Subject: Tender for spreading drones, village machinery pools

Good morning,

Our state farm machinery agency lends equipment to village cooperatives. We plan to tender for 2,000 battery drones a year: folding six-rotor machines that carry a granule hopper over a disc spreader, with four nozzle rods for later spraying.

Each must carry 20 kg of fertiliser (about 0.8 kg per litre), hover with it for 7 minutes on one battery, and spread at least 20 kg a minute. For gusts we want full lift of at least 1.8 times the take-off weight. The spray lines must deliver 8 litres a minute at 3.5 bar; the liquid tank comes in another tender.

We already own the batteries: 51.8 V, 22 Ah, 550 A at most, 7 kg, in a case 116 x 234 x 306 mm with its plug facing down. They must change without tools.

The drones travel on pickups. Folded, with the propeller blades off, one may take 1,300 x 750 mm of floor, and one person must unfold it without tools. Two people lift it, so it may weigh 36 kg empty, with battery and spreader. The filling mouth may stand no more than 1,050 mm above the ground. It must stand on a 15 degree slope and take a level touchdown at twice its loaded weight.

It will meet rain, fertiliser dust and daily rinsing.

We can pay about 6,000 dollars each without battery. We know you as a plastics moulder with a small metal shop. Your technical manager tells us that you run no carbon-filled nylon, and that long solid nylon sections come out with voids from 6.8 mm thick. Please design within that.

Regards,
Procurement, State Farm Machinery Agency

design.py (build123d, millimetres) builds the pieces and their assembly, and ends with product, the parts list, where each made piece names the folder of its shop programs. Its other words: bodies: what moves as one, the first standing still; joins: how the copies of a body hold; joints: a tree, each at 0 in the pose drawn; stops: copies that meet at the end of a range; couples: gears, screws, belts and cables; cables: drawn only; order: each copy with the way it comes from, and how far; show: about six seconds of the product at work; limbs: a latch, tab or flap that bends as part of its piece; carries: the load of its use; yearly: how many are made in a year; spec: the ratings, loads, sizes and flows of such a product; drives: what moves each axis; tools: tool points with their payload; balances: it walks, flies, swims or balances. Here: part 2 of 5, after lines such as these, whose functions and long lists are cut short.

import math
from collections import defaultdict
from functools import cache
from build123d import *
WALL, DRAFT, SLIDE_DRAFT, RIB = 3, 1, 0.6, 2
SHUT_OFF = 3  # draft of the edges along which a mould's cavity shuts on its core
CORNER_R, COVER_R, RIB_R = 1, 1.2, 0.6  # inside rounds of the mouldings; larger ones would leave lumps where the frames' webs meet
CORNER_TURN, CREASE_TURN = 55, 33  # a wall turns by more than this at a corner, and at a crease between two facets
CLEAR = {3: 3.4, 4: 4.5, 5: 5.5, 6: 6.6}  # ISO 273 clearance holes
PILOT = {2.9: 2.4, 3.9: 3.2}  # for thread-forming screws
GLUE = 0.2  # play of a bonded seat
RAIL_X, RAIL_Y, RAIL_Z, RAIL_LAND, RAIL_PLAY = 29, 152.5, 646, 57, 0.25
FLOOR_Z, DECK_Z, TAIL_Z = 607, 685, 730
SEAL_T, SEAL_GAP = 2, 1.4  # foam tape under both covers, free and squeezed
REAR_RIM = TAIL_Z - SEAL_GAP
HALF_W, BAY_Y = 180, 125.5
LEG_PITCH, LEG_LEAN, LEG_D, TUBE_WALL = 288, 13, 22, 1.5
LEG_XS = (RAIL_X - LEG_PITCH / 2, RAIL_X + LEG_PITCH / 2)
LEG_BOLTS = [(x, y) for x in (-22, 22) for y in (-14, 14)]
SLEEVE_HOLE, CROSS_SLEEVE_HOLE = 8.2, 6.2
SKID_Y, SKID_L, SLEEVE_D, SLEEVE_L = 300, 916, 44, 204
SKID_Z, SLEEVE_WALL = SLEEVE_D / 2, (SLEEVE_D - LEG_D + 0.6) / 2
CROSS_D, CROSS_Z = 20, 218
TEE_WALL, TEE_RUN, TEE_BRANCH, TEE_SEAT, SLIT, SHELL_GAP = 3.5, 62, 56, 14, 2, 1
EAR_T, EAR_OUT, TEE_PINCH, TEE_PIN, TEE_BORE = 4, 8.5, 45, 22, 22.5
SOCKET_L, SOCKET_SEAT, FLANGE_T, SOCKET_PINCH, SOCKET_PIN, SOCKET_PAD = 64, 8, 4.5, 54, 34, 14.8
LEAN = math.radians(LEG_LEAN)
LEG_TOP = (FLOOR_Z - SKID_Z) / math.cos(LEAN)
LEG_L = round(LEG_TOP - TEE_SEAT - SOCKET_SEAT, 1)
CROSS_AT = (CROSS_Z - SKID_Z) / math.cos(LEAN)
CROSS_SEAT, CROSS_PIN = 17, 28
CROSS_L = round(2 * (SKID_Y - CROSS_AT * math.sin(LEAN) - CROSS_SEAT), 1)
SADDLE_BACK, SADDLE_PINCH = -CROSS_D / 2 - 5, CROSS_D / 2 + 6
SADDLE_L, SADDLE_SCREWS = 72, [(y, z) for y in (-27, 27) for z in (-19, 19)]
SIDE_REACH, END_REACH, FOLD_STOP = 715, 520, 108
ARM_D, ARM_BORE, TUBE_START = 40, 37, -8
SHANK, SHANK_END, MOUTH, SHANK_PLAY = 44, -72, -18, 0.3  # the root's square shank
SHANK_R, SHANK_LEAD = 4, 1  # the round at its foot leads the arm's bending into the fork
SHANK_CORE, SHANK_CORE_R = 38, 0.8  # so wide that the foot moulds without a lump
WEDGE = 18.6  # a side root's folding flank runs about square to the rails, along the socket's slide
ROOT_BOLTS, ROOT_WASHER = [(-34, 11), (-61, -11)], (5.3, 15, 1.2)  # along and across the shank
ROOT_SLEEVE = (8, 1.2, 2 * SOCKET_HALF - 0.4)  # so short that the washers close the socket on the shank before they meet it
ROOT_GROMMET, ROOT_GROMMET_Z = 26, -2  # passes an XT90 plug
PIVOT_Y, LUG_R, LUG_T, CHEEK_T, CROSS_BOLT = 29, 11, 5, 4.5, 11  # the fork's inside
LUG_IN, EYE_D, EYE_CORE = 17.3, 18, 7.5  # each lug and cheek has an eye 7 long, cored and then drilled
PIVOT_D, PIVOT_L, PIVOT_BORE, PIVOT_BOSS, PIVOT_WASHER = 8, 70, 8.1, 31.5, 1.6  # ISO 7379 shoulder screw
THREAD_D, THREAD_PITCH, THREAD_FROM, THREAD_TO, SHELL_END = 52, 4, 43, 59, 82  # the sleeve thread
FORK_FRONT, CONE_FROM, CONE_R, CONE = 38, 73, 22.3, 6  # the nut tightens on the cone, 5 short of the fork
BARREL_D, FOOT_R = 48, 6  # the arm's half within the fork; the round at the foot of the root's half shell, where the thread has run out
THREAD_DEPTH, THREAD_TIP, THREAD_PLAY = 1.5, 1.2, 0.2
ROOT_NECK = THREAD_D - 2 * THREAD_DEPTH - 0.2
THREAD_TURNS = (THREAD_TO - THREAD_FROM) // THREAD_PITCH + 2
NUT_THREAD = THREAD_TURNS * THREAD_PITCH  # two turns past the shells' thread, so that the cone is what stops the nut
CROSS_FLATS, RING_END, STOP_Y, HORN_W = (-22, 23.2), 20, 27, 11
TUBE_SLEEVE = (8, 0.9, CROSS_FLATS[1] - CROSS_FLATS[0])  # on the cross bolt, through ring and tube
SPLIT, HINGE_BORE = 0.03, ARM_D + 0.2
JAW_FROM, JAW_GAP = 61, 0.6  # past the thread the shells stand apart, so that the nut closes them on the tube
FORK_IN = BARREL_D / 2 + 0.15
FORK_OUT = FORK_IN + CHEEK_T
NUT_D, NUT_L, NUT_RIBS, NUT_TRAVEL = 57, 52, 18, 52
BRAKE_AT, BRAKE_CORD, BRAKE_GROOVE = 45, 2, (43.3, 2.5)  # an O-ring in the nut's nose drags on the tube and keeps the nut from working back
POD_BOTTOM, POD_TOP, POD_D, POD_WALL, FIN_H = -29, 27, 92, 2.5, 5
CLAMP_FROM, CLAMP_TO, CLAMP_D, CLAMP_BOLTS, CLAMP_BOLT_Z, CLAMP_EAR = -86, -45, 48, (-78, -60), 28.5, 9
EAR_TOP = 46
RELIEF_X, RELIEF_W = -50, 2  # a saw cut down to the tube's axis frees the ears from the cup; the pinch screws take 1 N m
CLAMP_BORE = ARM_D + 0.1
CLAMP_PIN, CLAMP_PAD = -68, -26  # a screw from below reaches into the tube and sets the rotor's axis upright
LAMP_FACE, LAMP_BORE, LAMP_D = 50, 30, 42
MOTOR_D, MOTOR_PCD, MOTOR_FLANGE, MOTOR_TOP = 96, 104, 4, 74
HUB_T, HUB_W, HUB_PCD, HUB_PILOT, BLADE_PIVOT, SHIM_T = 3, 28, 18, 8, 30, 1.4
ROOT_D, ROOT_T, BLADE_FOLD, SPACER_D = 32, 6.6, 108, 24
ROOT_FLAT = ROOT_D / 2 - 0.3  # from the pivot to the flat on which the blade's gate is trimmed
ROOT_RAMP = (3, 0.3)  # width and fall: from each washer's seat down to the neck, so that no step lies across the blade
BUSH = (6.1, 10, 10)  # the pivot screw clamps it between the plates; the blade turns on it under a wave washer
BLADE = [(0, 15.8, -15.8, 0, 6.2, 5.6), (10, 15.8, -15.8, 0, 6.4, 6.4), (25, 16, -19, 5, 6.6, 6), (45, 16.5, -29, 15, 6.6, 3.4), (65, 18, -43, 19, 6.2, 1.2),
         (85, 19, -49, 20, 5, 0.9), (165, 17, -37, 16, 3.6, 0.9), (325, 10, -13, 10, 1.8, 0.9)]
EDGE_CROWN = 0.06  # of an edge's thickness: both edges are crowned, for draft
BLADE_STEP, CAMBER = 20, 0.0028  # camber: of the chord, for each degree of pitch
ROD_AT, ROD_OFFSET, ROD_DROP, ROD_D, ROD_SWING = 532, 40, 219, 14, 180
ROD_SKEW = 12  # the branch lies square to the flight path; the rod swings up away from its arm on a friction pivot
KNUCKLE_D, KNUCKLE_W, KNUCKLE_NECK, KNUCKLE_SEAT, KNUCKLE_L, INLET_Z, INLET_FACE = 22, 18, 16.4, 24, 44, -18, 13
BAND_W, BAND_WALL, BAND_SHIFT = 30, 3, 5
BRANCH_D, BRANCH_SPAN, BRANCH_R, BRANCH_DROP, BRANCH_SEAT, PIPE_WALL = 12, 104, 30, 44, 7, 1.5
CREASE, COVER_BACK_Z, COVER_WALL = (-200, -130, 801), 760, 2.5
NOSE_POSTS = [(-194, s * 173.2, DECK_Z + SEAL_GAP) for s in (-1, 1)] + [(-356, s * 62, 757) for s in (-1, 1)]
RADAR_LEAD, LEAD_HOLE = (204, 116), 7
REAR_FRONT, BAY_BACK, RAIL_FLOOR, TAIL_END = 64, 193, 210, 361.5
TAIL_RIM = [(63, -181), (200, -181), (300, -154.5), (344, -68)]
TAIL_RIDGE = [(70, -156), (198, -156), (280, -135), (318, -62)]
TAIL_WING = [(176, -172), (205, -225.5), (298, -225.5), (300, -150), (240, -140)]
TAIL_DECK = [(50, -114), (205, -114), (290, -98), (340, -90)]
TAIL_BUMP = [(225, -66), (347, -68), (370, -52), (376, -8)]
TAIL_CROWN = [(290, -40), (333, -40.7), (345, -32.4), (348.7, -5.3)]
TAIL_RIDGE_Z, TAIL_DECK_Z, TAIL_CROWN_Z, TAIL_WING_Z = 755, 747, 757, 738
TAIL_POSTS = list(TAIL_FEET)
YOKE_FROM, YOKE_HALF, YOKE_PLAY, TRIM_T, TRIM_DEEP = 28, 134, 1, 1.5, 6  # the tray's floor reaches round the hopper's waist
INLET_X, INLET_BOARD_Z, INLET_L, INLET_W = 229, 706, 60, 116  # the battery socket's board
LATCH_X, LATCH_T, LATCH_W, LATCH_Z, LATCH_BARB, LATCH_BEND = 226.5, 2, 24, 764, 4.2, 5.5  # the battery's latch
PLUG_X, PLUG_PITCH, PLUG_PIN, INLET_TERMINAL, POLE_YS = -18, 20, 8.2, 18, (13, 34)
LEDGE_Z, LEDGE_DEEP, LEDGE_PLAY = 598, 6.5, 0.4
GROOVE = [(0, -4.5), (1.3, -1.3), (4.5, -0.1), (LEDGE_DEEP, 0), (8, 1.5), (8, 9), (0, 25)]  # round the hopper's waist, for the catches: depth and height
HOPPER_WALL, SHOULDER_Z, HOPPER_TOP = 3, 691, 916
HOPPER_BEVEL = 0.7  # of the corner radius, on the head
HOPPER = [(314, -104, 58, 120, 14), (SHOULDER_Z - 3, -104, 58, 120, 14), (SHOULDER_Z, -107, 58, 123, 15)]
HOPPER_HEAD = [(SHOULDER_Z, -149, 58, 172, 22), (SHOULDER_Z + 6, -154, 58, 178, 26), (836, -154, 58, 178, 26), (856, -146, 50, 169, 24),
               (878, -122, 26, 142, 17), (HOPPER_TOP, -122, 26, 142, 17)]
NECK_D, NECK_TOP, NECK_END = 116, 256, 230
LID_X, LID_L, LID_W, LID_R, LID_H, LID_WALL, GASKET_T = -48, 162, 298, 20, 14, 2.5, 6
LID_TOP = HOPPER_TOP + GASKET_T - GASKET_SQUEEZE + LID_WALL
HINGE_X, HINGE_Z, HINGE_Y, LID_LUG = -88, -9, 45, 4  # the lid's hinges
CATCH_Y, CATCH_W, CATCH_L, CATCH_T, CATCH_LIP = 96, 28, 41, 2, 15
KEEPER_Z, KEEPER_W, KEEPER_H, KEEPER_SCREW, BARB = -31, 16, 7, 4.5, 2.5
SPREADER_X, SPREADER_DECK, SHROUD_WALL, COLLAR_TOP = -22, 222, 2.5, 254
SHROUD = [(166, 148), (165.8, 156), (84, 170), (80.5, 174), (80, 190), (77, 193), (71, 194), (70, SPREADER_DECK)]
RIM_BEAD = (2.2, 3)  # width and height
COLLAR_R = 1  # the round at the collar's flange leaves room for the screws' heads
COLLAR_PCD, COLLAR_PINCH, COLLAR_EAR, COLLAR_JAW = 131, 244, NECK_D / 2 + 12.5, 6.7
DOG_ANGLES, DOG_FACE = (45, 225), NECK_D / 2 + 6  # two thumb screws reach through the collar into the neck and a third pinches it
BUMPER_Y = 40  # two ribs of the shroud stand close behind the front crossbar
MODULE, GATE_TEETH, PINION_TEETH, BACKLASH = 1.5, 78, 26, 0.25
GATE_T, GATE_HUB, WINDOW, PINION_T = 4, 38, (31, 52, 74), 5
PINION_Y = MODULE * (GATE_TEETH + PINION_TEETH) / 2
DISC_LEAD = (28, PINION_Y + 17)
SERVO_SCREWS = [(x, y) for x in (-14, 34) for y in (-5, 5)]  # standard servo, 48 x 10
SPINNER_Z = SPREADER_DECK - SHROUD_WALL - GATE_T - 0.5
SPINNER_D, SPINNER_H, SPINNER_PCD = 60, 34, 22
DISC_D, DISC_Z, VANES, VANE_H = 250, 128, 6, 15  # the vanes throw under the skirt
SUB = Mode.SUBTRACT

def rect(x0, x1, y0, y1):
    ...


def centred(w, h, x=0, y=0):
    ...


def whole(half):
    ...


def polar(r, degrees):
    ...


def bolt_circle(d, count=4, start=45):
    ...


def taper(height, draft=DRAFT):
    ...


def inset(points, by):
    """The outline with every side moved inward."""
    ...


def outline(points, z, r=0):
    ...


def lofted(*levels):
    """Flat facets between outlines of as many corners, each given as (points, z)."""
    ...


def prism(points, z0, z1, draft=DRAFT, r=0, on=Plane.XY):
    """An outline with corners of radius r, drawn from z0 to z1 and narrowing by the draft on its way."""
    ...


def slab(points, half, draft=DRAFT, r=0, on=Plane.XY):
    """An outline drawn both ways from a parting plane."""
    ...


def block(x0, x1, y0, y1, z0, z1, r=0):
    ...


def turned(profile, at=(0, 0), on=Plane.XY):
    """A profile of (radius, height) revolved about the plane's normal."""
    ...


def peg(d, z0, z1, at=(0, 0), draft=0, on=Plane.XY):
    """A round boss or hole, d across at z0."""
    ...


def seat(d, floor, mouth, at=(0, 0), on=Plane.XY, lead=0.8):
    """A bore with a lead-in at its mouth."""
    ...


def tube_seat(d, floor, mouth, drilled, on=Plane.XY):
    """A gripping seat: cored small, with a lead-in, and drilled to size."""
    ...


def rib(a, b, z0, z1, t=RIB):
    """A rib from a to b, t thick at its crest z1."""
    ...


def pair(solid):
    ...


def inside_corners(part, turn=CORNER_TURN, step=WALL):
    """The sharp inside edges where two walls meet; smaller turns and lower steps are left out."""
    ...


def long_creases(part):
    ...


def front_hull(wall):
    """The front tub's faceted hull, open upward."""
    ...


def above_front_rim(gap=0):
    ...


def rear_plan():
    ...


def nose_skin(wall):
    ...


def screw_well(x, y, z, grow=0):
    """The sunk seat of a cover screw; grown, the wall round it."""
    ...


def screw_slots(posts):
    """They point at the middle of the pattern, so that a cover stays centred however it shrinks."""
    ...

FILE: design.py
@cache
def make_nose_cover():
    with BuildPart() as cover:
        add(nose_skin(0))
        add(nose_skin(COVER_WALL).cut(*[screw_well(*at, COVER_WALL) for at in NOSE_POSTS]), mode=SUB)
        add(above_front_rim(SEAL_GAP), mode=Mode.INTERSECT)
        fillet(inside_corners(cover.part, CREASE_TURN, RIB), COVER_R)
        add([screw_well(*at) for at in NOSE_POSTS], mode=SUB)
        add(screw_slots(NOSE_POSTS), mode=SUB)
    return cover.part


def tail_skin(wall):
    """Two ridges beside the battery, a sunk deck with a crown over the tail hinge, and a low wing over each side hinge."""
    low, lip, slant = TAIL_Z - wall, TAIL_Z + 4 - wall / 2, wall / 2

    def mound(rim, top, z):
        return lofted((inset(rim, wall), low), (inset(rim, wall + 0.15), lip), (inset(top, slant), z - wall))

    deck = inset(whole(TAIL_DECK), -slant)
    skin = mound(whole(TAIL_RIM), whole(TAIL_RIDGE), TAIL_RIDGE_Z)
    skin = skin.cut(lofted((deck, TAIL_DECK_Z - wall), (inset(deck, -16), TAIL_DECK_Z + 10 - wall)))
    skin = skin.fuse(mound(whole(TAIL_BUMP), whole(TAIL_CROWN), TAIL_CROWN_Z), *pair(mound(TAIL_WING, inset(TAIL_WING, 5), TAIL_WING_Z)))
    bay = prism(inset(rect(40, BAY_BACK - 0.5, 0.5 - BAY_Y, BAY_Y - 0.5), -wall), TAIL_Z - 5, TAIL_CROWN_Z + 5, -2)
    apron = prism(inset(whole([(BAY_BACK - 12, -88), (237, -65)]), -wall), TAIL_Z + COVER_WALL - wall, TAIL_CROWN_Z + 5, -2)
    grip = prism(inset(rect(351, 385, -26, 26), -wall), TAIL_Z + 12 - wall, TAIL_CROWN_Z + 5, -5)
    return skin.cut(bay).cut(apron).cut(grip)


def rim_band(outer, inner, z0, z1, draft=0):
    """A band that follows the rear frame's rim, between two distances from its outside."""
    return prism(inset(rear_plan(), outer), z0, z1, -draft).cut(prism(inset(rear_plan(), inner), z0, z1, draft))


@cache
def make_tail_cover():
    # Under the battery's hood an apron sheds water into the bay; only plug and latch pass it, inside a kerb
    port = whole([(INLET_X + PLUG_X - 12.5, -22.5), (LATCH_X - 3, -22.5), (LATCH_X + LATCH_T + 2.5, -LATCH_W / 2 - 1)])
    with BuildPart() as cover:
        wells = [screw_well(*at, COVER_WALL) for at in TAIL_POSTS]
        add(tail_skin(0))
        add(tail_skin(COVER_WALL).cut(*wells).cut(rim_band(0.3, 2.3, TAIL_Z - 5, TAIL_CROWN_Z, SLIDE_DRAFT)), mode=SUB)
        add([well.split(Plane.XY.offset(TAIL_Z + 4), Keep.BOTTOM) for well, at in zip(wells, TAIL_POSTS) if at[2] < TAIL_Z + 4])
        add(prism(inset(port, -2), TAIL_Z + 1, TAIL_Z + 6))
        add(prism(port, TAIL_Z - 1, TAIL_Z + 7, -DRAFT), mode=SUB)
        fillet(inside_corners(cover.part).filter_by_position(Axis.X, 0, TAIL_RIDGE[2][0]).filter_by_position(Axis.Y, 2 - HALF_W, HALF_W - 2), COVER_R)
        fillet(inside_corners(cover.part).filter_by(lambda edge: abs(edge.center().Y) > HALF_W - 2), RIB_R)  # under the wings
        low = long_creases(cover.part).filter_by_position(Axis.Z, TAIL_Z + WALL, TAIL_WING_Z - 1)
        fillet(low.filter_by_position(Axis.X, 0, TAIL_RIM[2][0]), RIB_R)
        fillet(long_creases(cover.part).filter_by_position(Axis.Z, TAIL_DECK_Z - WALL, TAIL_CROWN_Z), COVER_R)
        fillet(long_creases(cover.part).filter_by(Axis.Y), RIB_R)  # across the grip
        add([screw_well(*at) for at in TAIL_POSTS], mode=SUB)
        add(screw_slots(TAIL_POSTS), mode=SUB)
    return cover.part


@cache
def make_tail_seal():
    return unit([rim_band(0, 3, REAR_RIM, REAR_RIM + SEAL_T)])


@cache
def make_nose_seal():
    band = front_hull(0).cut(front_hull(3)).cut(above_front_rim())
    rim = [face for face in band.faces() if face.normal_at().Z > 0.8 and face.bounding_box().min.Z > DECK_Z - 1]
    return unit([Solid.extrude(face, (0, 0, SEAL_T)) for face in rim])


# ---------------------------------------------------------------- arm hinges: X along the arm, Y to the folding side, Z along the pivot

def shank_core():
    return prism(centred(SHANK_CORE, SHANK_CORE), SHANK_END, MOUTH, SLIDE_DRAFT, 1.2, Plane.YZ)


def shank_lead_in():
    """The chamfer round the shank's end, which also clears the rounds at the socket's floor."""
    tip = SHANK - 2 * (taper(MOUTH - SHANK_END, SLIDE_DRAFT) + SHANK_LEAD)
    return block(SHANK_END, SHANK_END + WALL, -30, 30, -30, 30).cut(prism(centred(tip, tip), SHANK_END, SHANK_END + WALL, -45, on=Plane.YZ))


def root_cable_way():
    return peg(ROOT_GROMMET, MOUTH + CHEEK_T + 1, MOUTH - 1, (0, ROOT_GROMMET_Z), -SLIDE_DRAFT, Plane.YZ)


def shank_wedge():
    """Four ribs on the shank's folding flank, which fill the socket's flare."""
    tip = SHANK / 2 - taper(MOUTH - SHANK_END, SLIDE_DRAFT)
    wide = tip + taper(MOUTH - SHANK_END, WEDGE)
    wedge = lofted((rect(19, tip, 0.1 - tip, tip - 0.1), SHANK_END), (rect(19, wide, 0.1 - SHANK / 2, SHANK / 2 - 0.1), MOUTH)).moved(Plane.YZ.location)
    wedge = wedge.fillet(CORNER_R, wedge.edges().sort_by(SortBy.LENGTH)[-2:])
    pockets = [prism(centred(30, 9.5, SHANK / 2 + 15.2, z), MOUTH, SHANK_END, -SLIDE_DRAFT, CORNER_R, Plane.YZ) for z in (-13, 0, 13)]
    return wedge.cut(*pockets, wedge_draft())


def wedge_draft():
    return prism([(MOUTH, STOP_Y), (MOUTH, 50), (MOUTH - taper(50 - STOP_Y), 50)], -30, 30, 0)


def eye_core(side, mouth=PIVOT_BOSS):
    return seat(EYE_CORE, side * LUG_IN, side * mouth, (0, PIVOT_Y))


SLEEVE = Plane.YZ.offset(THREAD_FROM)


def thread_groove(floor, mouth, first, turns):
    """Turns of the sleeve's right-hand 60 degree trapezoidal thread, between two radii."""
    wide = THREAD_TIP / 2 + taper(floor - mouth, 30)
    section = Face(Wire.make_polygon([(floor, 0, -THREAD_TIP / 2), (floor, 0, THREAD_TIP / 2), (mouth, 0, wide), (mouth, 0, -wide)]))
    turn = Solid.sweep(section, Edge.make_helix(THREAD_PITCH, THREAD_PITCH, floor), is_frenet=True).rotate(Axis.Z, 90)
    return [turn.moved(Pos(0, 0, (first + k) * THREAD_PITCH)) for k in range(turns)]


def cone(x):
    """The locking cone's radius."""
    return CONE_R - (x - CONE_FROM) * math.tan(math.radians(CONE))


def jaw_gap():
    return block(JAW_FROM, SHELL_END + 2, -JAW_GAP, JAW_GAP, -30, 30)


def half_shell(side, start, neck):
    """One half of the barrel that closes round the tube: a plain neck, a thread, flattened at the parting, then a cone that the sleeve nut squeezes."""
    r, core = THREAD_D / 2, THREAD_D / 2 - THREAD_DEPTH
    barrel = turned([(0, start), (neck / 2, start), (neck / 2, THREAD_FROM), (r, THREAD_FROM + 1.5), (r, THREAD_TO), (core - 0.1, THREAD_TO + 1.5),
                     (CONE_R, JAW_FROM + 4), (CONE_R, CONE_FROM), (cone(SHELL_END - 1), SHELL_END - 1), (ARM_D / 2, SHELL_END), (0, SHELL_END)], on=Plane.YZ)
    barrel &= block(start, SHELL_END, side * SPLIT, side * 30, -30, 30)
    for turn in thread_groove(core, r + 0.3, -1.5, THREAD_TURNS):
        barrel = barrel.cut(turn.moved(SLEEVE.location))
    return barrel.cut(jaw_gap()).cut(*[prism(rect(THREAD_FROM, SHELL_END, s * (core + 0.1), s * 30), 0, -side * 30, -2, on=Plane.XZ) for s in (-1, 1)])


def shell_foot():
    """The round that leads the root's half shell into the fork's front wall."""
    hollow = Solid.make_torus(ROOT_NECK / 2 + FOOT_R, FOOT_R, SLEEVE)
    return peg(2 * FORK_OUT, FORK_FRONT - 0.5, THREAD_FROM, on=Plane.YZ).cut(hollow) & block(0, THREAD_FROM, -30, -SPLIT, -30, 30)


def fork_room(x0, x1):
    return prism(rect(x0, x1, -FORK_IN, FORK_IN), FORK_IN, -45, -SLIDE_DRAFT, on=Plane.XZ)


def fork_half(y):
    """Half the fork's outer width, which is greatest at the parting."""
    return FORK_OUT + taper(PIVOT_Y - 4, SLIDE_DRAFT) - taper(y, SLIDE_DRAFT)


def fork_outside():
    return slab(rect(MOUTH - 5, FORK_FRONT, -fork_half(0), fork_half(0)), 45, SLIDE_DRAFT, on=Plane.XZ)


@cache
def make_hinge_root(end=False, drilled=True):
    """A side root has the wedge and is bolted along the pivot; an end root is bolted across it."""
    edge, front = -FORK_OUT, FORK_FRONT
    with BuildPart() as root:
        with BuildSketch():
            Polygon((MOUTH, edge), (front + 1, edge), (front + 1, 3), (8, PIVOT_Y + 7.5), (-7, PIVOT_Y + 8.4), (MOUTH, PIVOT_Y), align=None)
            with Locations((0, PIVOT_Y)):
                Circle(LUG_R + 0.3)
        extrude(amount=FORK_OUT + 1, both=True)
        add(fork_outside(), mode=Mode.INTERSECT)
        add([peg(EYE_D, s * PIVOT_BOSS, s * FORK_IN, (0, PIVOT_Y), -2) for s in (-1, 1)])
        add(fork_room(MOUTH + CHEEK_T + 0.3, front - CHEEK_T), mode=SUB)
        add(fork_room(0, front + 5) & block(0, 50, -SPLIT, 50, -40, 40), mode=SUB)
        add(fork_room(MOUTH - 5, 0) & block(-30, 0, STOP_Y, 50, -40, 40), mode=SUB)
        fillet(inside_corners(root.part), CORNER_R)
        add(prism(centred(SHANK, SHANK), MOUTH, SHANK_END, SLIDE_DRAFT, 4, Plane.YZ))
        fillet(inside_corners(root.part), SHANK_R)
        add(shank_core(), mode=SUB)
        fillet(inside_corners(root.part), SHANK_CORE_R)
        if not end:
            add(shank_wedge())
        add(half_shell(-1, front - 2, ROOT_NECK))
        add(shell_foot())
        add(peg(HINGE_BORE, 0, SHELL_END, on=Plane.YZ), mode=SUB)
        add([shank_lead_in(), root_cable_way(), eye_core(-1), eye_core(1)], mode=SUB)
        add(peg(13, 30, 20, (CROSS_BOLT, 0), -DRAFT, Plane.XZ), mode=SUB)
        if drilled:
            add([peg(SLEEVE_HOLE, -30, 30, at, on=Plane.XZ if end else Plane.XY) for at in ROOT_BOLTS], mode=SUB)
            with Locations((0, PIVOT_Y)):
                Hole(PIVOT_BORE / 2)
    return root.part


@cache
def make_end_hinge_root(drilled=True):
    return make_hinge_root(True, drilled)


@cache
def make_root_bolt_sleeve():
    return plain_tube(*ROOT_SLEEVE)


@cache
def make_tube_bolt_sleeve():
    return plain_tube(*TUBE_SLEEVE)


def between_lugs():
    return prism(centred(400, 2 * LUG_IN), 0, -200, -SLIDE_DRAFT, on=Plane.XZ)


@cache
def make_hinge_half(drilled=True):
    r, back, front = BARREL_D / 2, TUBE_START - WALL, RING_END
    boss = FORK_IN + taper(FORK_IN + PIVOT_Y - LUG_R, SLIDE_DRAFT) - 0.02
    with BuildPart() as half:
        add(prism([(back, 4), (front, 4), (front, 16), (8.6, PIVOT_Y + 6.4), (back, PIVOT_Y + 1)], LUG_IN, LUG_IN + LUG_T))
        add(peg(2 * LUG_R - 0.4, LUG_IN, LUG_IN + LUG_T, (0, PIVOT_Y), DRAFT))
        horn = [(0, STOP_Y - PIVOT_Y), (MOUTH + 0.6, STOP_Y - PIVOT_Y), (MOUTH + 1.2, HORN_W / 2 - 1), (-4, HORN_W - 1.2)]
        add(prism(horn, LUG_IN, LUG_IN + LUG_T).moved(Pos(0, PIVOT_Y) * Rot(0, 0, -FOLD_STOP)))  # meets the root when folded
        add(peg(EYE_D, boss, LUG_IN + 1, (0, PIVOT_Y), -DRAFT))
        add([between_lugs(), eye_core(1, boss)], mode=SUB)
        add(prism([(4, r), (10, r - 2.8), (14, r - 2.8), (PIVOT_Y - LUG_R + 1, r - 1)], back, front, 0, on=Plane.YZ), mode=SUB)  # evens the wall at the lug's foot
        mirror(about=Plane.XY)
        add(prism(rect(back + 1, back + 3.5, 4 - r, r - 4), -PIVOT_Y - 1, -12, -SLIDE_DRAFT, on=Plane.XZ))  # holds the lugs apart
        add(turned([(0, back), (ARM_D / 2 + 2.5, back), (ARM_D / 2 + 2.5, front - 0.5), (ARM_D / 2, front), (0, front)], on=Plane.YZ))
        add(half_shell(1, back, BARREL_D))
        add([prism(rect(start, front + 1, -10, 10), -y, -1.3 * y, -5, on=Plane.XZ) for y, start in zip(CROSS_FLATS, (back - 1, 0))], mode=SUB)
        add(peg(HINGE_BORE, back, SHELL_END, on=Plane.YZ), mode=SUB)
        add(peg(TUBE_SLEEVE[0] + 0.1, -r, r, (CROSS_BOLT, 0), on=Plane.XZ), mode=SUB)
        if drilled:
            with Locations((0, PIVOT_Y)):
                Hole(PIVOT_BORE / 2)
    return half.part


@cache
def make_sleeve_nut(threaded=True):
    core, thread, shell = THREAD_D / 2 - THREAD_DEPTH, THREAD_TO - THREAD_FROM, SHELL_END - THREAD_FROM
    with BuildPart() as nut:
        add(turned([(core + 2, 0), (NUT_D / 2 + 0.5, 0), (NUT_D / 2, thread + 6), (CONE_R + 4, shell + 2), (ARM_D / 2 + 3, NUT_L), (ARM_D / 2 + 0.4, NUT_L),
                    (ARM_D / 2 + 0.5, NUT_L - 2), *((cone(x), x - THREAD_FROM) for x in (SHELL_END + 3, CONE_FROM - 2)), (core + 0.15, NUT_THREAD + 2), (core + 0.4, 1.6)]))
        for turn in thread_groove(THREAD_D / 2 + THREAD_PLAY, core - 0.2, -1, THREAD_TURNS + 1) if threaded else ():
            add(turn, mode=SUB)
        if threaded:
            add(peg(BRAKE_GROOVE[0], BRAKE_AT - BRAKE_GROOVE[1] / 2, BRAKE_AT + BRAKE_GROOVE[1] / 2), mode=SUB)
        grip = lofted((rect(NUT_D / 2 - 1, NUT_D / 2 + 1.7, -1.6, 1.6), 0), (rect(NUT_D / 2 - 2, NUT_D / 2 + 0.5, -1, 1), shell - 6))
        with PolarLocations(0, NUT_RIBS):
            add(grip)
    return nut.part


@cache
def make_arm_tube(reach):
    """Z is up. The cross bolt's hole and the hole for the pod's screw are drilled in one jig."""
    with BuildPart() as tube:
        with BuildSketch(Plane.YZ.offset(TUBE_START)):
            Circle(ARM_D / 2)
            Circle(ARM_BORE / 2, mode=SUB)
        extrude(amount=reach + CLAMP_TO - TUBE_START)
        add(peg(TUBE_SLEEVE[0] + 0.1, -ARM_D, ARM_D, (CROSS_BOLT, 0), on=Plane.XZ if reach == SIDE_REACH else Plane.XY), mode=SUB)
        add(peg(4.2, -ARM_D, 0, (reach + CLAMP_PIN, 0)), mode=SUB)
    return tube.part


# ---------------------------------------------------------------- motor pods and propellers

def eight_arcs(d, z, x=0, spread=25):
    """A circle in as many edges as a rounded rectangle has."""
    ends = [90 * k + s * spread for k in range(4) for s in (-1, 1)] + [360 - spread]
    at = lambda angle: Vector(*polar(d / 2, angle), z) + Vector(x, 0, 0)
    return Wire([Edge.make_three_point_arc(at(a), at((a + b) / 2), at(b)) for a, b in zip(ends, ends[1:])])


def pod_cup(wall):
    low = outline(centred(80 - 2 * wall, 54 - 2 * wall), POD_BOTTOM + wall, 12 - wall)
    return Solid.make_loft([low, eight_arcs(POD_D - 2 * wall, POD_TOP, spread=20)], ruled=True)


EAR_BACK = Plane((-MOTOR_D / 2 - 2, 0, POD_TOP), z_dir=(1, 0, 0.1))


def pod_cable_way():
    return peg(32, CLAMP_TO - 2, -25, draft=DRAFT, on=Plane.YZ)

def pod_lamp_seat():
    return peg(LAMP_BORE, 25, LAMP_FACE, draft=-2, on=Plane.YZ)


@cache
def make_motor_mount(machined=True):
    with BuildPart() as mount:
        add(pod_cup(0))
        add(peg(CLAMP_D, CLAMP_FROM, -30, draft=-DRAFT, on=Plane.YZ))
        add(prism(rect(-5, 5, CLAMP_PAD + taper(CLAMP_PIN + 4 - CLAMP_FROM), -20), CLAMP_FROM, -36, -DRAFT, on=Plane.YZ))
        add(peg(LAMP_D, LAMP_FACE, 30, draft=-DRAFT, on=Plane.YZ))
        add(prism(rect(-CLAMP_EAR, CLAMP_EAR, 15, EAR_TOP), CLAMP_FROM, CLAMP_TO, 0, 2, Plane.YZ).split(EAR_BACK, Keep.BOTTOM))
        add(block(CLAMP_TO - 10, CLAMP_TO + 1, -CLAMP_EAR, CLAMP_EAR, ARM_D / 2, POD_TOP))
        add(prism(centred(16, 4, 0, POD_D / 2 - 2), POD_TOP, POD_TOP - 3))  # gate pad
        for at in bolt_circle(MOTOR_PCD):
            add(peg(10, POD_TOP, POD_TOP - 7, at, 2))
            add(rib((at[0] * 0.75, at[1] * 0.75), at, POD_TOP, POD_TOP - 6, 7))
        add([rib((-32, y), (32, y), POD_BOTTOM + 1, POD_BOTTOM - FIN_H) for y in range(-18, 19, 6)])
        add(pod_cup(POD_WALL), mode=SUB)
        add([pod_lamp_seat(), pod_cable_way()], mode=SUB)
        add(prism(rect(-3, 3, 10, 50), CLAMP_FROM, CLAMP_TO, 0.7, on=Plane.YZ).split(EAR_BACK, Keep.BOTTOM), mode=SUB)
        if machined:
            add(seat(CLAMP_BORE, CLAMP_TO, CLAMP_FROM, on=Plane.YZ), mode=SUB)  # 40 mm arm tube
            add(block(RELIEF_X - RELIEF_W, RELIEF_X, -CLAMP_D, CLAMP_D, 0, EAR_TOP), mode=SUB)
            add([peg(4, POD_TOP - 8, POD_TOP, at) for at in bolt_circle(MOTOR_PCD)], mode=SUB)
            add(peg(4, CLAMP_PAD - 1, 0, (CLAMP_PIN, 0)), mode=SUB)
            add([peg(CLEAR[4], -10, 10, (x, CLAMP_BOLT_Z), on=Plane.XZ) for x in CLAMP_BOLTS], mode=SUB)
        else:
            add(peg(ARM_D - 1, CLAMP_FROM, CLAMP_TO - 0.5, draft=DRAFT, on=Plane.YZ), mode=SUB)
    return mount.part


def blade_rows():
    """Sections at even steps along the blade."""
    steps = [(a, b, (x - a[0]) / (b[0] - a[0])) for a, b in zip(BLADE, BLADE[1:]) for x in range(a[0], b[0], BLADE_STEP)]
    return [tuple(u + (v - u) * t for u, v in zip(a, b)) for a, b, t in steps] + BLADE[-1:]


def blade_point(row, u, side=0):
    """A point of a blade section, u of the chord behind the leading edge: on the back (1), the face (-1) or the camber line."""
    x, lead, trail, pitch, thick, edge = row
    v = min(max(u, 0), 1)
    half = (edge + (thick - edge) * math.sin(math.pi * v ** 0.7)) / 2
    y = lead + (trail - lead) * u + abs(side) * EDGE_CROWN * edge * (2 * u - 1)
    return Vector(x, y, y * math.tan(math.radians(pitch)) + (lead - trail) * pitch * CAMBER * 4 * v * (1 - v) + side * half)


def blade_section(row):
    shares = [0, 0.1, 0.3, 0.55, 0.8, 1]
    back, face = ([blade_point(row, u, side) for u in shares] for side in (1, -1))
    lead, trail = (Edge.make_spline([blade_point(row, u, side) for side in (-1, 0, 1)], parameters=[0, 0.5, 1]) for u in (0, 1))
    return Wire([Edge.make_spline(back, parameters=shares), trail, Edge.make_spline(face, parameters=shares), lead])


@cache
def make_blade_ccw(drilled=True):
    r, h = ROOT_D / 2, ROOT_T / 2
    with BuildPart() as blade:
        with BuildSketch(Plane.XZ):
            Polygon(*whole([(0, -h), (r - ROOT_RAMP[0], -h), (r - taper(h, 2), ROOT_RAMP[1] - h), (r, 0)]), align=None)
        revolve(axis=Axis.Z)
        add(Solid.make_loft([blade_section(row) for row in blade_rows()]))
        split(bisect_by=Plane.YZ.offset(-ROOT_FLAT))
        if drilled:  # a cored bore would leave a weld line behind it
            Hole((BUSH[1] + 0.2) / 2)
    return blade.part


@cache
def make_blade_cw(drilled=True):
    with BuildPart() as blade:
        add(make_blade_ccw(drilled))
        mirror(about=Plane.XZ, mode=Mode.REPLACE)
    return blade.part


@cache
def make_hub_plate():
    with BuildPart() as plate:
        with BuildSketch():
            SlotCenterToCenter(2 * BLADE_PIVOT, HUB_W)
            Circle((HUB_PILOT + 0.2) / 2, mode=SUB)
            with Locations(*bolt_circle(HUB_PCD)):
                Circle(CLEAR[3] / 2, mode=SUB)
            with GridLocations(2 * BLADE_PIVOT, 0, 2, 1):
                Circle(6.2 / 2, mode=SUB)
        extrude(amount=HUB_T)
    return plate.part


@cache
def make_hub_spacer():
    with BuildPart() as spacer:
        with BuildSketch():
            Circle(SPACER_D / 2)
            Circle((HUB_PILOT + 0.2) / 2, mode=SUB)
            with Locations(*bolt_circle(HUB_PCD)):
                Circle(CLEAR[3] / 2, mode=SUB)
        extrude(amount=BUSH[2])
    return spacer.part


# ---------------------------------------------------------------- nozzle rods

BOSS_FACE = ROD_OFFSET - KNUCKLE_W / 2 - 1
BAND_PINCH = ARM_D / 2 + BAND_WALL + 5
ROD_BOSS = Plane((0, 0, -BAND_SHIFT), x_dir=(0, *polar(1, 90 + ROD_SKEW)), z_dir=(0, *polar(1, ROD_SKEW)))


def rod_boss_core():
    return peg(3.6, BOSS_FACE + 3, 18, (ROD_BOSS.offset(BOSS_FACE - 4.5).origin.Z, 0), SLIDE_DRAFT, Plane.ZX)


@cache
def make_rod_clamp(drilled=True):
    """A slit band round the arm (along Z), with the rod's pivot boss toward +Y."""
    with BuildPart() as clamp:
        add([peg(ARM_D + 2 * BAND_WALL + 0.4, 0, s * BAND_W / 2, draft=DRAFT) for s in (-1, 1)])
        add(slab(rect(-EAR_T - SLIT / 2, EAR_T + SLIT / 2, -BAND_PINCH - 5, -18), 7, SLIDE_DRAFT))
        add(peg(11.5, BOSS_FACE, 16, draft=-ROD_SKEW - DRAFT, on=ROD_BOSS))
        shield = turned([(KNUCKLE_D / 2 + 0.2, 10), (KNUCKLE_D / 2 + 3.6, 10), (KNUCKLE_D / 2 + 3.2, ROD_OFFSET + 4), (KNUCKLE_D / 2 + 0.6, ROD_OFFSET + 4)], on=ROD_BOSS)
        add(shield & prism(rect(KNUCKLE_NECK / 2 - 0.3, 20, -20, 20), 10, 50, SLIDE_DRAFT, on=ROD_BOSS))  # stops the rod hanging and raised
        add([peg(ARM_D, 0, s * BAND_W, draft=-SLIDE_DRAFT) for s in (-1, 1)], mode=SUB)
        add(slab(rect(-SLIT / 2, SLIT / 2, -40, -10), BAND_W, -SLIDE_DRAFT), mode=SUB)
        add(rod_boss_core(), mode=SUB)
        if drilled:
            add(peg(6, 15, BOSS_FACE, on=ROD_BOSS), mode=SUB)  # M5 insert
            add(peg(CLEAR[3], -10, 10, (-BAND_PINCH, 0), on=Plane.YZ), mode=SUB)
    return clamp.part


def knuckle_passage():
    return prism(centred(9, 9), -KNUCKLE_SEAT, -12, r=1)


@cache
def make_rod_knuckle(tapped=True):
    """Swings about Y. The elbow's port feeds the rod, which is the pipe to the nozzles."""
    with BuildPart() as knuckle:
        add([peg(KNUCKLE_D, 0, s * KNUCKLE_W / 2, draft=DRAFT, on=Plane.ZX) for s in (-1, 1)])
        add(turned([(0, -7), (KNUCKLE_NECK / 2, -7), (KNUCKLE_NECK / 2, -KNUCKLE_SEAT + 4), (ROD_D / 2 + 2.5, -KNUCKLE_SEAT + 1),
                    (ROD_D / 2 + 2.5, -KNUCKLE_L), (0, -KNUCKLE_L)]))
        add(peg(12.5, INLET_FACE, 0, (INLET_Z, 0), -DRAFT, Plane.ZX))
        add([turned([(5.2, s * 10), (8.4, s * 10), (8.2, s * 1.5), (5.4, s * 1.5)], on=Plane.ZX) for s in (-1, 1)], mode=SUB)
        add([peg(5.2, 0, s * 10, draft=-SLIDE_DRAFT, on=Plane.ZX) for s in (-1, 1)], mode=SUB)
        add(seat(ROD_D + GLUE, -KNUCKLE_SEAT, -KNUCKLE_L, lead=0.5), mode=SUB)
        add(knuckle_passage(), mode=SUB)
        add(peg(5.5, 0, INLET_FACE, (INLET_Z, 0), -DRAFT, Plane.ZX), mode=SUB)
        if tapped:
            add(peg(8, 0, INLET_FACE, (INLET_Z, 0), on=Plane.ZX), mode=SUB)
    return knuckle.part


@cache
def make_rod_tee():
    with BuildPart() as tee:
        add(peg(BRANCH_D + 5, -24, 24, on=Plane.YZ))
        add(turned([(0, 0), (7, 0), (ROD_D / 2 + 2.5, BRANCH_SEAT + 1), (ROD_D / 2 + 2.5, 32), (0, 32)]))
        add([seat(BRANCH_D + GLUE, s * BRANCH_SEAT, s * 24, on=Plane.YZ, lead=0.5) for s in (-1, 1)], mode=SUB)
        add(seat(ROD_D + GLUE, BRANCH_SEAT + 4, 32, lead=0.5), mode=SUB)
        add(peg(BRANCH_D - 2 * PIPE_WALL, -10, 10, on=Plane.YZ), mode=SUB)
        add(peg(8, 12, 0, draft=DRAFT), mode=SUB)
    return tee.part


def plain_tube(d, wall, length, holes=(), hole_d=CLEAR[3]):
    """A tube along Z from 0, cross-drilled along X."""
    with BuildPart() as tube:
        with BuildSketch():
            Circle(d / 2)
            Circle(d / 2 - wall, mode=SUB)
        extrude(amount=length)
        for z in holes:
            add(peg(hole_d, -d, d, (0, z), on=Plane.YZ), mode=SUB)
    return tube.part


ROD_L = ROD_DROP - KNUCKLE_SEAT - BRANCH_SEAT - 4


@cache
def make_drop_rod():
    return plain_tube(ROD_D, PIPE_WALL, ROD_L)


@cache
def make_nozzle_branch():
    with BuildPart() as branch:
        with BuildLine(Plane.XZ):
            FilletPolyline((BRANCH_SEAT, 0), (BRANCH_SPAN, 0), (BRANCH_SPAN, -BRANCH_DROP), radius=BRANCH_R)
        with BuildSketch(Plane.YZ.offset(BRANCH_SEAT)):
            Circle(BRANCH_D / 2)
            Circle(BRANCH_D / 2 - PIPE_WALL, mode=SUB)
        sweep()
    return branch.part


# ---------------------------------------------------------------- landing gear

LEG_HOLES = (round(CROSS_AT - TEE_SEAT - TEE_PIN, 1), LEG_L + SOCKET_SEAT - SOCKET_PIN)
CROSS_HOLES = (CROSS_PIN - CROSS_SEAT, CROSS_L + CROSS_SEAT - CROSS_PIN)
SKID_HOLES = [SKID_L / 2 + s * (LEG_PITCH / 2 + TEE_PIN) for s in (-1, 1)]


@cache
def make_leg():
    return plain_tube(LEG_D, TUBE_WALL, LEG_L, LEG_HOLES)


@cache
def make_skid():
    return plain_tube(LEG_D, TUBE_WALL, SKID_L, SKID_HOLES)


@cache
def make_crossbar():
    return plain_tube(CROSS_D, TUBE_WALL, CROSS_L, CROSS_HOLES)


@cache
def make_skid_sleeve():
    return plain_tube(SLEEVE_D, SLEEVE_WALL, SLEEVE_L)


def branch_plane(lean):
    return Plane((0, 0, 0), x_dir=(0, 0, 1), z_dir=(*polar(1, 90 + lean), 0))


def tee_ears(d):
    return [(s * (d / 2 + EAR_OUT), TEE_PINCH) for s in (-1, 1)]


def skid_tee_slit(reach):
    return prism(centred(SLIT - 0.3, 60), TEE_PINCH - 18, reach, -SLIDE_DRAFT, on=branch_plane(0))


@cache
def make_skid_tee(drilled=True):
    """The run lies along X and is pinned. The branch, along Y, is slit and has a pinch ear on each side."""
    with BuildPart() as tee:
        add(peg(LEG_D + 2 * TEE_WALL, -TEE_RUN / 2, TEE_RUN / 2, on=Plane.YZ))
        add(peg(LEG_D + 2 * TEE_WALL - 0.6, 0, TEE_BRANCH, on=branch_plane(0)))
        add(slab(centred(LEG_D + 2 * EAR_OUT + 10, 14, 0, TEE_PINCH), EAR_T + SLIT / 2, r=4))
        add([peg(8, s * (LEG_D / 2 + TEE_WALL + 0.3), 0, (-TEE_PIN, 0), -3) for s in (-1, 1)])
        add([tube_seat(TEE_BORE, 0, s * TEE_RUN / 2, drilled, Plane.YZ) for s in (-1, 1)], mode=SUB)
        add(tube_seat(LEG_D, TEE_SEAT, TEE_BRANCH, drilled, branch_plane(0)), mode=SUB)
        add(peg(LEG_D - 4, TEE_SEAT, 0, draft=DRAFT, on=branch_plane(0)), mode=SUB)
        add(skid_tee_slit(TEE_BRANCH + 1), mode=SUB)
        add([peg(CLEAR[3], -20, 20, at) for at in (*tee_ears(LEG_D), (-TEE_PIN, 0))], mode=SUB)
    return tee.part


@cache
def make_crossbar_clamp_left():
    """One shell of the tee that closes round leg (along X) and crossbar; a gap to its mirror image lets the screws squeeze."""
    # Two shells, since the bores cross at a slant
    on, turn, half = branch_plane(-LEG_LEAN), Rot(0, 0, -LEG_LEAN), TEE_RUN / 2
    run, branch = LEG_D / 2 + TEE_WALL, CROSS_D / 2 + TEE_WALL - 0.3
    pins = [(-TEE_PIN, 0), polar(CROSS_PIN, 90 - LEG_LEAN)]
    with BuildPart() as shell:
        add(turned([(0, -half - 2), (run, -half), (run, half), (0, half + 2)], on=Plane.YZ))
        add(turned([(0, 0), (branch, 0), (branch, TEE_BRANCH), (0, TEE_BRANCH + 2)], on=on))
        add(prism(centred(CROSS_D + 2 * EAR_OUT + 10, 14, 0, TEE_PINCH), 0, EAR_T + SLIT / 2, r=4).moved(turn))
        add([peg(8, run + 0.3, 0, at, -3) for at in pins])
        add(peg(LEG_D, -TEE_RUN, TEE_RUN, on=Plane.YZ), mode=SUB)
        add(turned([(0, 0), (CROSS_D / 2 - 1.5, 0), (CROSS_D / 2 - 1.5, CROSS_SEAT - 0.5), (CROSS_D / 2, CROSS_SEAT), (CROSS_D / 2, 70), (0, 70)], on=on), mode=SUB)
        add([peg(CLEAR[3], 0, 20, at).moved(turn) for at in tee_ears(CROSS_D)] + [peg(CLEAR[3], 0, 20, at) for at in pins], mode=SUB)
        split(bisect_by=Plane.XY.offset(SHELL_GAP / 2))
    return shell.part


@cache
def make_crossbar_clamp_right():
    with BuildPart() as shell:
        add(make_crossbar_clamp_left())
        mirror(about=Plane.XY, mode=Mode.REPLACE)
    return shell.part


FLANGE = Plane.XY.rotated((LEG_LEAN, 0, 0))
FLANGE_Y = SKID_Y - LEG_TOP * math.sin(LEAN) - RAIL_Y


def leg_socket_slit():
    return prism(rect(-SLIT / 2 - 0.5, SLIT / 2 + 0.5, 5, 30), -SOCKET_L - 1, -SOCKET_PIN - 6, SLIDE_DRAFT)


@cache
def make_leg_socket(drilled=True):
    """Z runs up the leg and Y inboard; the flange leans so as to lie flat under the frame."""
    ear, crest = LEG_D / 2 + EAR_OUT, FLANGE_T + taper(18, SLIDE_DRAFT)
    with BuildPart() as socket:
        flange = slab(rect(FLANGE_Y - 30, FLANGE_Y + 23, -crest, 5), 29, SLIDE_DRAFT, on=Plane.YZ)
        add(flange.fillet(5, [e for e in flange.edges() if abs(e.center().X) > 28 and e.length < 12]).moved(FLANGE.location))
        add(peg(LEG_D + 7, -SOCKET_L, 8))
        add(slab([(12, 6), (12, -SOCKET_PIN), (33, 4)], 1.5, on=Plane.YZ))
        add(slab(centred(24, 16, ear - 6, -SOCKET_PINCH), EAR_T + SLIT / 2, r=4, on=Plane.YZ))
        add([peg(8, s * SOCKET_PAD, 0, (0, -SOCKET_PIN), -3, Plane.YZ) for s in (-1, 1)])
        split(bisect_by=FLANGE, keep=Keep.BOTTOM)
        add(tube_seat(LEG_D, -SOCKET_SEAT, -SOCKET_L, drilled), mode=SUB)
        add(peg(LEG_D - 3, -SOCKET_SEAT, 12, draft=-12), mode=SUB)
        add(leg_socket_slit(), mode=SUB)
        add(peg(CLEAR[4], -8, 8, (ear, -SOCKET_PINCH), on=Plane.YZ), mode=SUB)
        add(peg(CLEAR[3], -20, 20, (0, -SOCKET_PIN), on=Plane.YZ), mode=SUB)
        if drilled:
            add([peg(CLEAR[5], 1, -FLANGE_T - 1, (x, FLANGE_Y + y), on=FLANGE) for x, y in LEG_BOLTS], mode=SUB)
    return socket.part


@cache
def make_radar_saddle(drilled=True):
    """A slit collar on the crossbar (along X), which sets the radar's pitch, and the plate for the radar's back."""
    with BuildPart() as saddle:
        plate = slab(rect(-24, 24, SADDLE_BACK - 2, SADDLE_BACK + WALL + taper(24, SLIDE_DRAFT)), SADDLE_L / 2, SLIDE_DRAFT, on=Plane.YZ)
        add(plate.fillet(4, [e for e in plate.edges() if abs(e.center().X) > 35 and e.length < 8]))
        split(bisect_by=Plane.XY.offset(SADDLE_BACK))
        add([peg(CROSS_D + 7, 0, s * BAND_W / 2, draft=DRAFT, on=Plane.YZ) for s in (-1, 1)])
        add(slab(rect(-EAR_T - SLIT / 2, EAR_T + SLIT / 2, 8, SADDLE_PINCH + 3.5), 7, SLIDE_DRAFT, on=Plane.YZ))
        add([peg(CROSS_D, 0, s * BAND_W, draft=-SLIDE_DRAFT, on=Plane.YZ) for s in (-1, 1)], mode=SUB)
        add(slab(rect(-SLIT / 2, SLIT / 2, 5, 30), BAND_W, -SLIDE_DRAFT, on=Plane.YZ), mode=SUB)
        with Locations(*SADDLE_SCREWS):
            Hole(CLEAR[3] / 2)
        if drilled:
            add(peg(CLEAR[3], -8, 8, (0, SADDLE_PINCH), on=Plane.XZ), mode=SUB)
    return saddle.part


# ---------------------------------------------------------------- hopper and spreader

def hopper_skin(wall, past=0):
    """Outlet neck, funnel, grooved waist, shoulder, head with bevelled corners and filling neck; inside, each level moves by shares of the wall."""
    def level(row, lift=0, side=1, fore=1, rear=1, more=0, bevel=False):
        z, front, back, half, r = row
        plan = rect(front + fore * wall, back - rear * wall, side * wall - half, half - side * wall)
        face = Face(outline(plan, z + lift * wall + more))
        for end, share in ((0, fore), (-1, rear)):
            corners = face.vertices().group_by(Axis.X)[end]
            cut = HOPPER_BEVEL * r - 0.59 * share * wall
            face = face.chamfer_2d(cut, cut, corners) if bevel else face.fillet_2d(r - share * wall, corners)
        return face.outer_wire()

    def neck(z, side=1):
        return eight_arcs(NECK_D - 2 * side * wall + 2 * (z - NECK_END) * math.tan(math.radians(SLIDE_DRAFT)), z, SPREADER_X)

    def groove_level(deep, up):
        _, front, back, half, r = HOPPER[1]
        return level((LEDGE_Z + up, front + deep, back - deep, half - deep, r - deep), side=0, fore=0, rear=0)

    funnel, waist, flare = HOPPER
    shoulder, flank, eave, slope, throat, rim = HOPPER_HEAD
    groove = [groove_level(*at) for at in inset([(0, -50), *GROOVE, (0, 50), (50, 0)], wall)[1:-2]]
    low = [neck(NECK_END - past), neck(NECK_TOP + 0.4 * wall), level(funnel, 0.35), *groove, level(waist, 0.38), level(flare, 1, 0.45, 0.45)]
    high = [level(shoulder, 1, 0.4, 0.4, bevel=True), level(flank, 0.4, bevel=True), level(eave, -0.2, bevel=True),
            level(slope, -0.6, 0.85, 0.85, 0.85, bevel=True), level(throat, -0.55), level(rim, more=past)]
    return Solid.make_loft(low, ruled=True).fuse(Solid.make_loft(high, ruled=True))


BRACKET_Z, BRACKET_SCREW, BRACKET_HALF = 892, 13, 5.3
NECK_HOLES = ([(-1, s * HINGE_Y + k * BRACKET_SCREW, BRACKET_Z) for s in (-1, 1) for k in (-1, 1)]
              + [(1, s * CATCH_Y + k * KEEPER_SCREW, LID_TOP + KEEPER_Z) for s in (-1, 1) for k in (-1, 1)])
DOGS = [Plane((0, 0, COLLAR_PINCH), z_dir=(*polar(1, angle), 0)) for angle in DOG_ANGLES]
NECK_HALF = (HOPPER_HEAD[-1][2] - HOPPER_HEAD[-1][1]) / 2


@cache
def make_hopper():
    with BuildPart() as hopper:
        add(hopper_skin(0))
        add(hopper_skin(HOPPER_WALL, 1), mode=SUB)
        add([peg(CLEAR[3], LID_X, LID_X + s * 90, (y, z), on=Plane.YZ) for s, y, z in NECK_HOLES], mode=SUB)
        add([peg(CLEAR[4], 0, DOG_FACE, on=dog).moved(Pos(SPREADER_X, 0)) for dog in DOGS], mode=SUB)
    return hopper.part


def catch_window(y, reach):
    return prism(centred(KEEPER_W + 1, KEEPER_H + 6, y, KEEPER_Z + 3), LID_L / 2 - 5, reach, 0, on=Plane.YZ)


def catch_lip():
    """The finger lip at a tab's end, seen from the side: its first two corners span its top."""
    x, z = LID_L / 2, -CATCH_L
    return [(x - 1, z + 2.5), (x + CATCH_LIP, z + 1), (x + CATCH_LIP - 0.2, z - 4), (x + CATCH_LIP - 1.8, z - 4), (x + CATCH_LIP - 2.4, z - 1), (x + 1, z - 0.6), (x - 1, z + 0.2)]


def catch_slits(y):
    return [prism(centred(10, 2.4, LID_L / 2, y + k * (CATCH_W / 2 + 1)), -LID_H - 1, -4, SHUT_OFF) for k in (-1, 1)]


@cache
def make_hopper_lid(drilled=True):
    """Its top lies at z = 0. Two lugs at the front take the hinge pins; two sprung tabs at the back catch on the keepers."""
    plan, edge = centred(LID_L, LID_W), LID_L / 2
    with BuildPart() as lid:
        add(prism(plan, -LID_H, 0, 2, LID_R))
        fillet(lid.edges().group_by(Axis.Z)[-1], 3)
        add(prism(inset(plan, LID_WALL), -LID_H, -LID_WALL, 2, LID_R - LID_WALL), mode=SUB)
        fillet(inside_corners(lid.part), COVER_R)
        add([rib((-60, y), (60, y), -1, -7, 1.3) for y in (-100, -50, 0, 50, 100)] + [rib((x, -128), (x, 128), -1, -7, 1.3) for x in (-30, 30)])
        fillet(inside_corners(lid.part), RIB_R)
        for s in (-1, 1):
            y = s * CATCH_Y
            add(prism(rect(edge - 5, edge - CATCH_T, y - CATCH_W / 2 - 1, y + CATCH_W / 2 + 1), -LID_H, -4, 2), mode=SUB)
            add(prism(rect(edge - CATCH_T, edge, y - CATCH_W / 2 + 0.2, y + CATCH_W / 2 - 0.2), -LID_H, -CATCH_L, SLIDE_DRAFT))
            add(prism(catch_lip(), -LID_W, LID_W, 0, on=Plane.XZ) & prism(centred(60, CATCH_W - 2, edge, y), -CATCH_L + 5, -CATCH_L - 5))
            add(catch_slits(y), mode=SUB)
            add(catch_window(y, edge + 5), mode=SUB)
            add(prism(rect(HINGE_X - 5, -edge + 1.5, s * HINGE_Y - LID_LUG / 2, s * HINGE_Y + LID_LUG / 2), -LID_H, HINGE_Z + 5, SLIDE_DRAFT))
        if drilled:
            add(peg(3.2, -60, 60, (HINGE_X, HINGE_Z), on=Plane.XZ), mode=SUB)
    return lid.part


def gasket_outlines():
    *_, half, r = HOPPER_HEAD[-1]
    return [(2 * (NECK_HALF + over), 2 * (half + over), r + over) for over in (-5.5, 2.5)]


@cache
def make_lid_gasket():
    inner, outer = gasket_outlines()
    with BuildPart() as gasket:
        with BuildSketch():
            RectangleRounded(*outer)
            RectangleRounded(*inner, mode=SUB)
        extrude(amount=GASKET_T)
    return gasket.part


BRACKET_PIN = (LID_TOP + HINGE_Z - BRACKET_Z, -HINGE_X - NECK_HALF)


@cache
def make_lid_bracket(drilled=True):
    """Its back, z = 0, lies on the filling neck, and Y points up to the hinge pin."""
    up, out = BRACKET_PIN
    with BuildPart() as bracket:
        add(prism(rect(-18, 18, -7, 10), 0, WALL, r=3))
        cheek = prism([(-6, 0), (10, 0), (13, out - 4.5), (up + 4.5, out - 4.5), (up + 4, out + 4.5), (8, out + 4.5)], -20, 20, 0, on=Plane.YZ)
        add([rib((x, -40), (x, 40), 0, 20, 2.8) & cheek for x in (1.5 - BRACKET_HALF, BRACKET_HALF - 1.5)])
        with GridLocations(2 * BRACKET_SCREW, 0, 2, 1):
            Hole(CLEAR[3] / 2)
        if drilled:
            add(peg(3.2, -10, 10, BRACKET_PIN, on=Plane.YZ), mode=SUB)
    return bracket.part


KEEPER_OUT = LID_L / 2 - CATCH_T - NECK_HALF


@cache
def make_lid_keeper():
    """A barb on the filling neck: Y points up, where the tab rides on its ramp."""
    with BuildPart() as keeper:
        with BuildSketch(Plane.YZ):
            Polygon((-KEEPER_H / 2, 0), (KEEPER_H / 2 + 4, 0), (KEEPER_H / 2 + 3.8, KEEPER_OUT - 1), (1, KEEPER_OUT + BARB),
                    (-KEEPER_H / 2 + 0.7, KEEPER_OUT + BARB), (-KEEPER_H / 2 + 0.08, KEEPER_OUT + BARB - 0.4), align=None)
        extrude(amount=KEEPER_W / 2, both=True)
        add(prism(centred(KEEPER_W, 20), 0, 10), mode=Mode.INTERSECT)
        add(rib((0, -10), (0, 10), 10, 2.5, 3), mode=SUB)
        add([peg(PILOT[2.9], 0, 10, (s * KEEPER_SCREW, 0)) for s in (-1, 1)], mode=SUB)
    return keeper.part


COLLAR_SCREWS = bolt_circle(COLLAR_PCD, 3, 30)


def sector(inner, outer, angle, middle):
    a, b = middle - angle / 2, middle + angle / 2
    arcs = [Edge.make_three_point_arc(polar(r, a), polar(r, middle), polar(r, b)) for r in (inner, outer)]
    face = Face(Wire([*arcs, *(Edge.make_line(polar(inner, t), polar(outer, t)) for t in (a, b))]))
    return face.fillet_2d(3, face.vertices())


def shroud_skin(wall):
    rim = SHROUD[0][1]
    section = inset([(-20, rim - 2 * wall), (SHROUD[0][0], rim - 2 * wall), *SHROUD[1:], (-20, SPREADER_DECK)], wall)
    lobe = prism(inset(rect(-58, 42, 20, PINION_Y + 26), wall), SPREADER_DECK - wall, rim + 4, -DRAFT, 12 - wall)
    return turned([(max(r, 0), z) for r, z in section]).fuse(lobe)


@cache
def make_spreader_shroud():
    under = SPREADER_DECK - SHROUD_WALL
    with BuildPart() as shroud:
        add(shroud_skin(0))
        (r, z), (width, height) = SHROUD[1], RIM_BEAD
        add(turned([(r, z), (r - 0.1, z + height), (r - width + 0.1, z + height), (r - width, z)]))
        add(pair(rib((LEG_XS[0] + CROSS_D / 2 + YOKE_PLAY - SPREADER_X, BUMPER_Y), (-50, BUMPER_Y), SHROUD[1][1] + 10, SPREADER_DECK)))
        add(shroud_skin(SHROUD_WALL), mode=SUB)
        add([peg(6.5, under + 1, under - 7, at, DRAFT) for at in COLLAR_SCREWS])
        fillet(inside_corners(shroud.part, CREASE_TURN, RIB), COVER_R)
        add(pair(prism(centred(6, 8, 0, r), z - 1, z + height + 1, -3).cut(shroud_skin(0))), mode=SUB)  # drains
        add(peg(GATE_HUB - 0.3, under + 1, SPINNER_Z))  # the gate turns on it
        add(peg(GATE_HUB - 2 * WALL, SPREADER_DECK, SPINNER_Z + WALL, draft=3), mode=SUB)
        add([peg(PILOT[2.9], SPREADER_DECK, under - 8, at) for at in COLLAR_SCREWS], mode=SUB)
        with BuildSketch(Plane.XY.offset(SPREADER_DECK)):
            add([sector(*WINDOW, middle) for middle in (0, 180)])
            with Locations(*bolt_circle(SPINNER_PCD)):
                Circle(CLEAR[3] / 2)
            Circle(4.3)
            with Locations((0, PINION_Y)):
                Circle(6.1)
            with Locations(DISC_LEAD):
                Circle(LEAD_HOLE / 2)
        extrude(amount=SPREADER_DECK - SPINNER_Z, dir=(0, 0, -1), mode=SUB)
        for x, y in SERVO_SCREWS:
            add(peg(6.5, SPREADER_DECK + 10, under, (x, PINION_Y + y), -DRAFT))
            add(peg(PILOT[2.9], SPREADER_DECK + 10, SPREADER_DECK, (x, PINION_Y + y)), mode=SUB)
        fillet(inside_corners(shroud.part).filter_by(GeomType.CIRCLE).filter_by(lambda edge: edge.radius < GATE_HUB / 2 - 1), RIB_R)
    return shroud.part


def dog_rib_cores():
    return [peg(3.2, SPREADER_DECK, SPREADER_DECK + 14, polar(NECK_D / 2 + 3, angle), DRAFT) for angle in DOG_ANGLES]


@cache
def make_spreader_collar(drilled=True):
    r = NECK_D / 2
    with BuildPart() as collar:
        add(turned([(r - 2.5, SPREADER_DECK), (70, SPREADER_DECK), (70, SPREADER_DECK + WALL), (r + 3.6, SPREADER_DECK + WALL), (r + 3, COLLAR_TOP),
                    (r + 1, COLLAR_TOP), (r + taper(COLLAR_TOP - 2 - NECK_END, SLIDE_DRAFT), COLLAR_TOP - 2), (r, NECK_END), (r - 0.4, SPREADER_DECK + 5)]))
        add(rib((r + 2, 0), (COLLAR_EAR + 5.5, 0), SPREADER_DECK, COLLAR_TOP, 2 * COLLAR_JAW - 0.4))
        crest = DOG_FACE - taper(COLLAR_TOP - COLLAR_PINCH + 8, SLIDE_DRAFT)
        add([rib(polar(r + 2, angle), polar(crest, angle), SPREADER_DECK, COLLAR_TOP, 9) for angle in DOG_ANGLES])
        fillet(inside_corners(collar.part).filter_by_position(Axis.Z, SPREADER_DECK + 2, COLLAR_TOP), COLLAR_R)
        add(dog_rib_cores(), mode=SUB)
        add(prism(rect(r - 5, COLLAR_EAR + 8, -SLIT / 2 - 0.6, SLIT / 2 + 0.6), COLLAR_TOP, NECK_END + 1, SLIDE_DRAFT), mode=SUB)
        add(prism(rect(r + 3, COLLAR_EAR + 8, -SLIT / 2 - 0.6, SLIT / 2 + 0.6), COLLAR_TOP, SPREADER_DECK + WALL, SLIDE_DRAFT), mode=SUB)
        add(block(-70, 70, PINION_Y - 11, 80, SPREADER_DECK, SPREADER_DECK + WALL), mode=SUB)
        add([peg(CLEAR[3], SPREADER_DECK, SPREADER_DECK + 4, at) for at in COLLAR_SCREWS], mode=SUB)
        if drilled:
            add(peg(CLEAR[4], -8, 8, (COLLAR_EAR, COLLAR_PINCH), on=Plane.XZ), mode=SUB)
            add([peg(5, -8, 0, (COLLAR_EAR, COLLAR_PINCH), on=Plane.XZ)] + [peg(5, 0, DOG_FACE + 1, on=dog) for dog in DOGS], mode=SUB)  # M4 inserts
    return collar.part


@cache
def make_spreader_disc():
    top, r = SPINNER_Z - SPINNER_H, DISC_D / 2
    with BuildPart() as disc:
        add(turned([(0, top), (20, top), (42, DISC_Z + WALL), (r - 0.1, DISC_Z + WALL), (r, DISC_Z), (0, DISC_Z)]))
        with PolarLocations(0, VANES, 180 / VANES):
            add(rib((30, 0), (r - 4, -16), DISC_Z + 1, DISC_Z + WALL + VANE_H, 2.2))
        add(turned([(0, top - WALL), (18, top - WALL), (40, DISC_Z), (0, DISC_Z)]), mode=SUB)
        fillet(inside_corners(disc.part), COVER_R)
        add([peg(CLEAR[3], top - 4, top, at) for at in bolt_circle(SPINNER_PCD)] + [peg(8.1, top - 4, top)], mode=SUB)
    return disc.part


def gear_blank(teeth):
    return Face(Wire.make_circle(MODULE * (teeth + 2) / 2))


def spur_gear(teeth, first):
    """A 20 degree involute gear, each flank an arc; the first tooth points along that angle."""
    pitch = MODULE * teeth / 2
    base, root, tip = pitch * math.cos(math.radians(20)), pitch - 1.25 * MODULE, pitch + MODULE
    involute = lambda r: math.degrees(math.tan(a := math.acos(min(base / r, 1))) - a)
    half = lambda r: 90 / teeth - math.degrees(BACKLASH / 2 / pitch) + involute(pitch) - involute(r)
    edges = []
    for k in range(teeth):
        middle = first + 360 * k / teeth
        edges += [Edge.make_three_point_arc(*(polar(r, middle - half(r)) for r in (root, pitch, tip))),
                  Edge.make_line(polar(tip, middle - half(tip)), polar(tip, middle + half(tip))),
                  Edge.make_three_point_arc(*(polar(r, middle + half(r)) for r in (tip, pitch, root))),
                  Edge.make_line(polar(root, middle + half(root)), polar(root, middle + 360 / teeth - half(root)))]
    return Face(Wire(edges))


@cache
def make_spreader_gate(hobbed=True):
    with BuildPart() as gate:
        with BuildSketch():
            add(spur_gear(GATE_TEETH, 90) if hobbed else gear_blank(GATE_TEETH))
            add([sector(*WINDOW, middle) for middle in (90, 270)], mode=SUB)
            Circle(GATE_HUB / 2, mode=SUB)
        extrude(amount=GATE_T)
    return gate.part


@cache
def make_gate_pinion(hobbed=True):
    with BuildPart() as pinion:
        with BuildSketch():
            add(spur_gear(PINION_TEETH, 270 + 180 / PINION_TEETH) if hobbed else gear_blank(PINION_TEETH))
            Circle(3.05, mode=SUB)
            Polygon(*rect(2.45, 4, -3, 3), align=None)  # the flat of the servo's 6 mm D shaft
        extrude(amount=PINION_T)
    return pinion.part
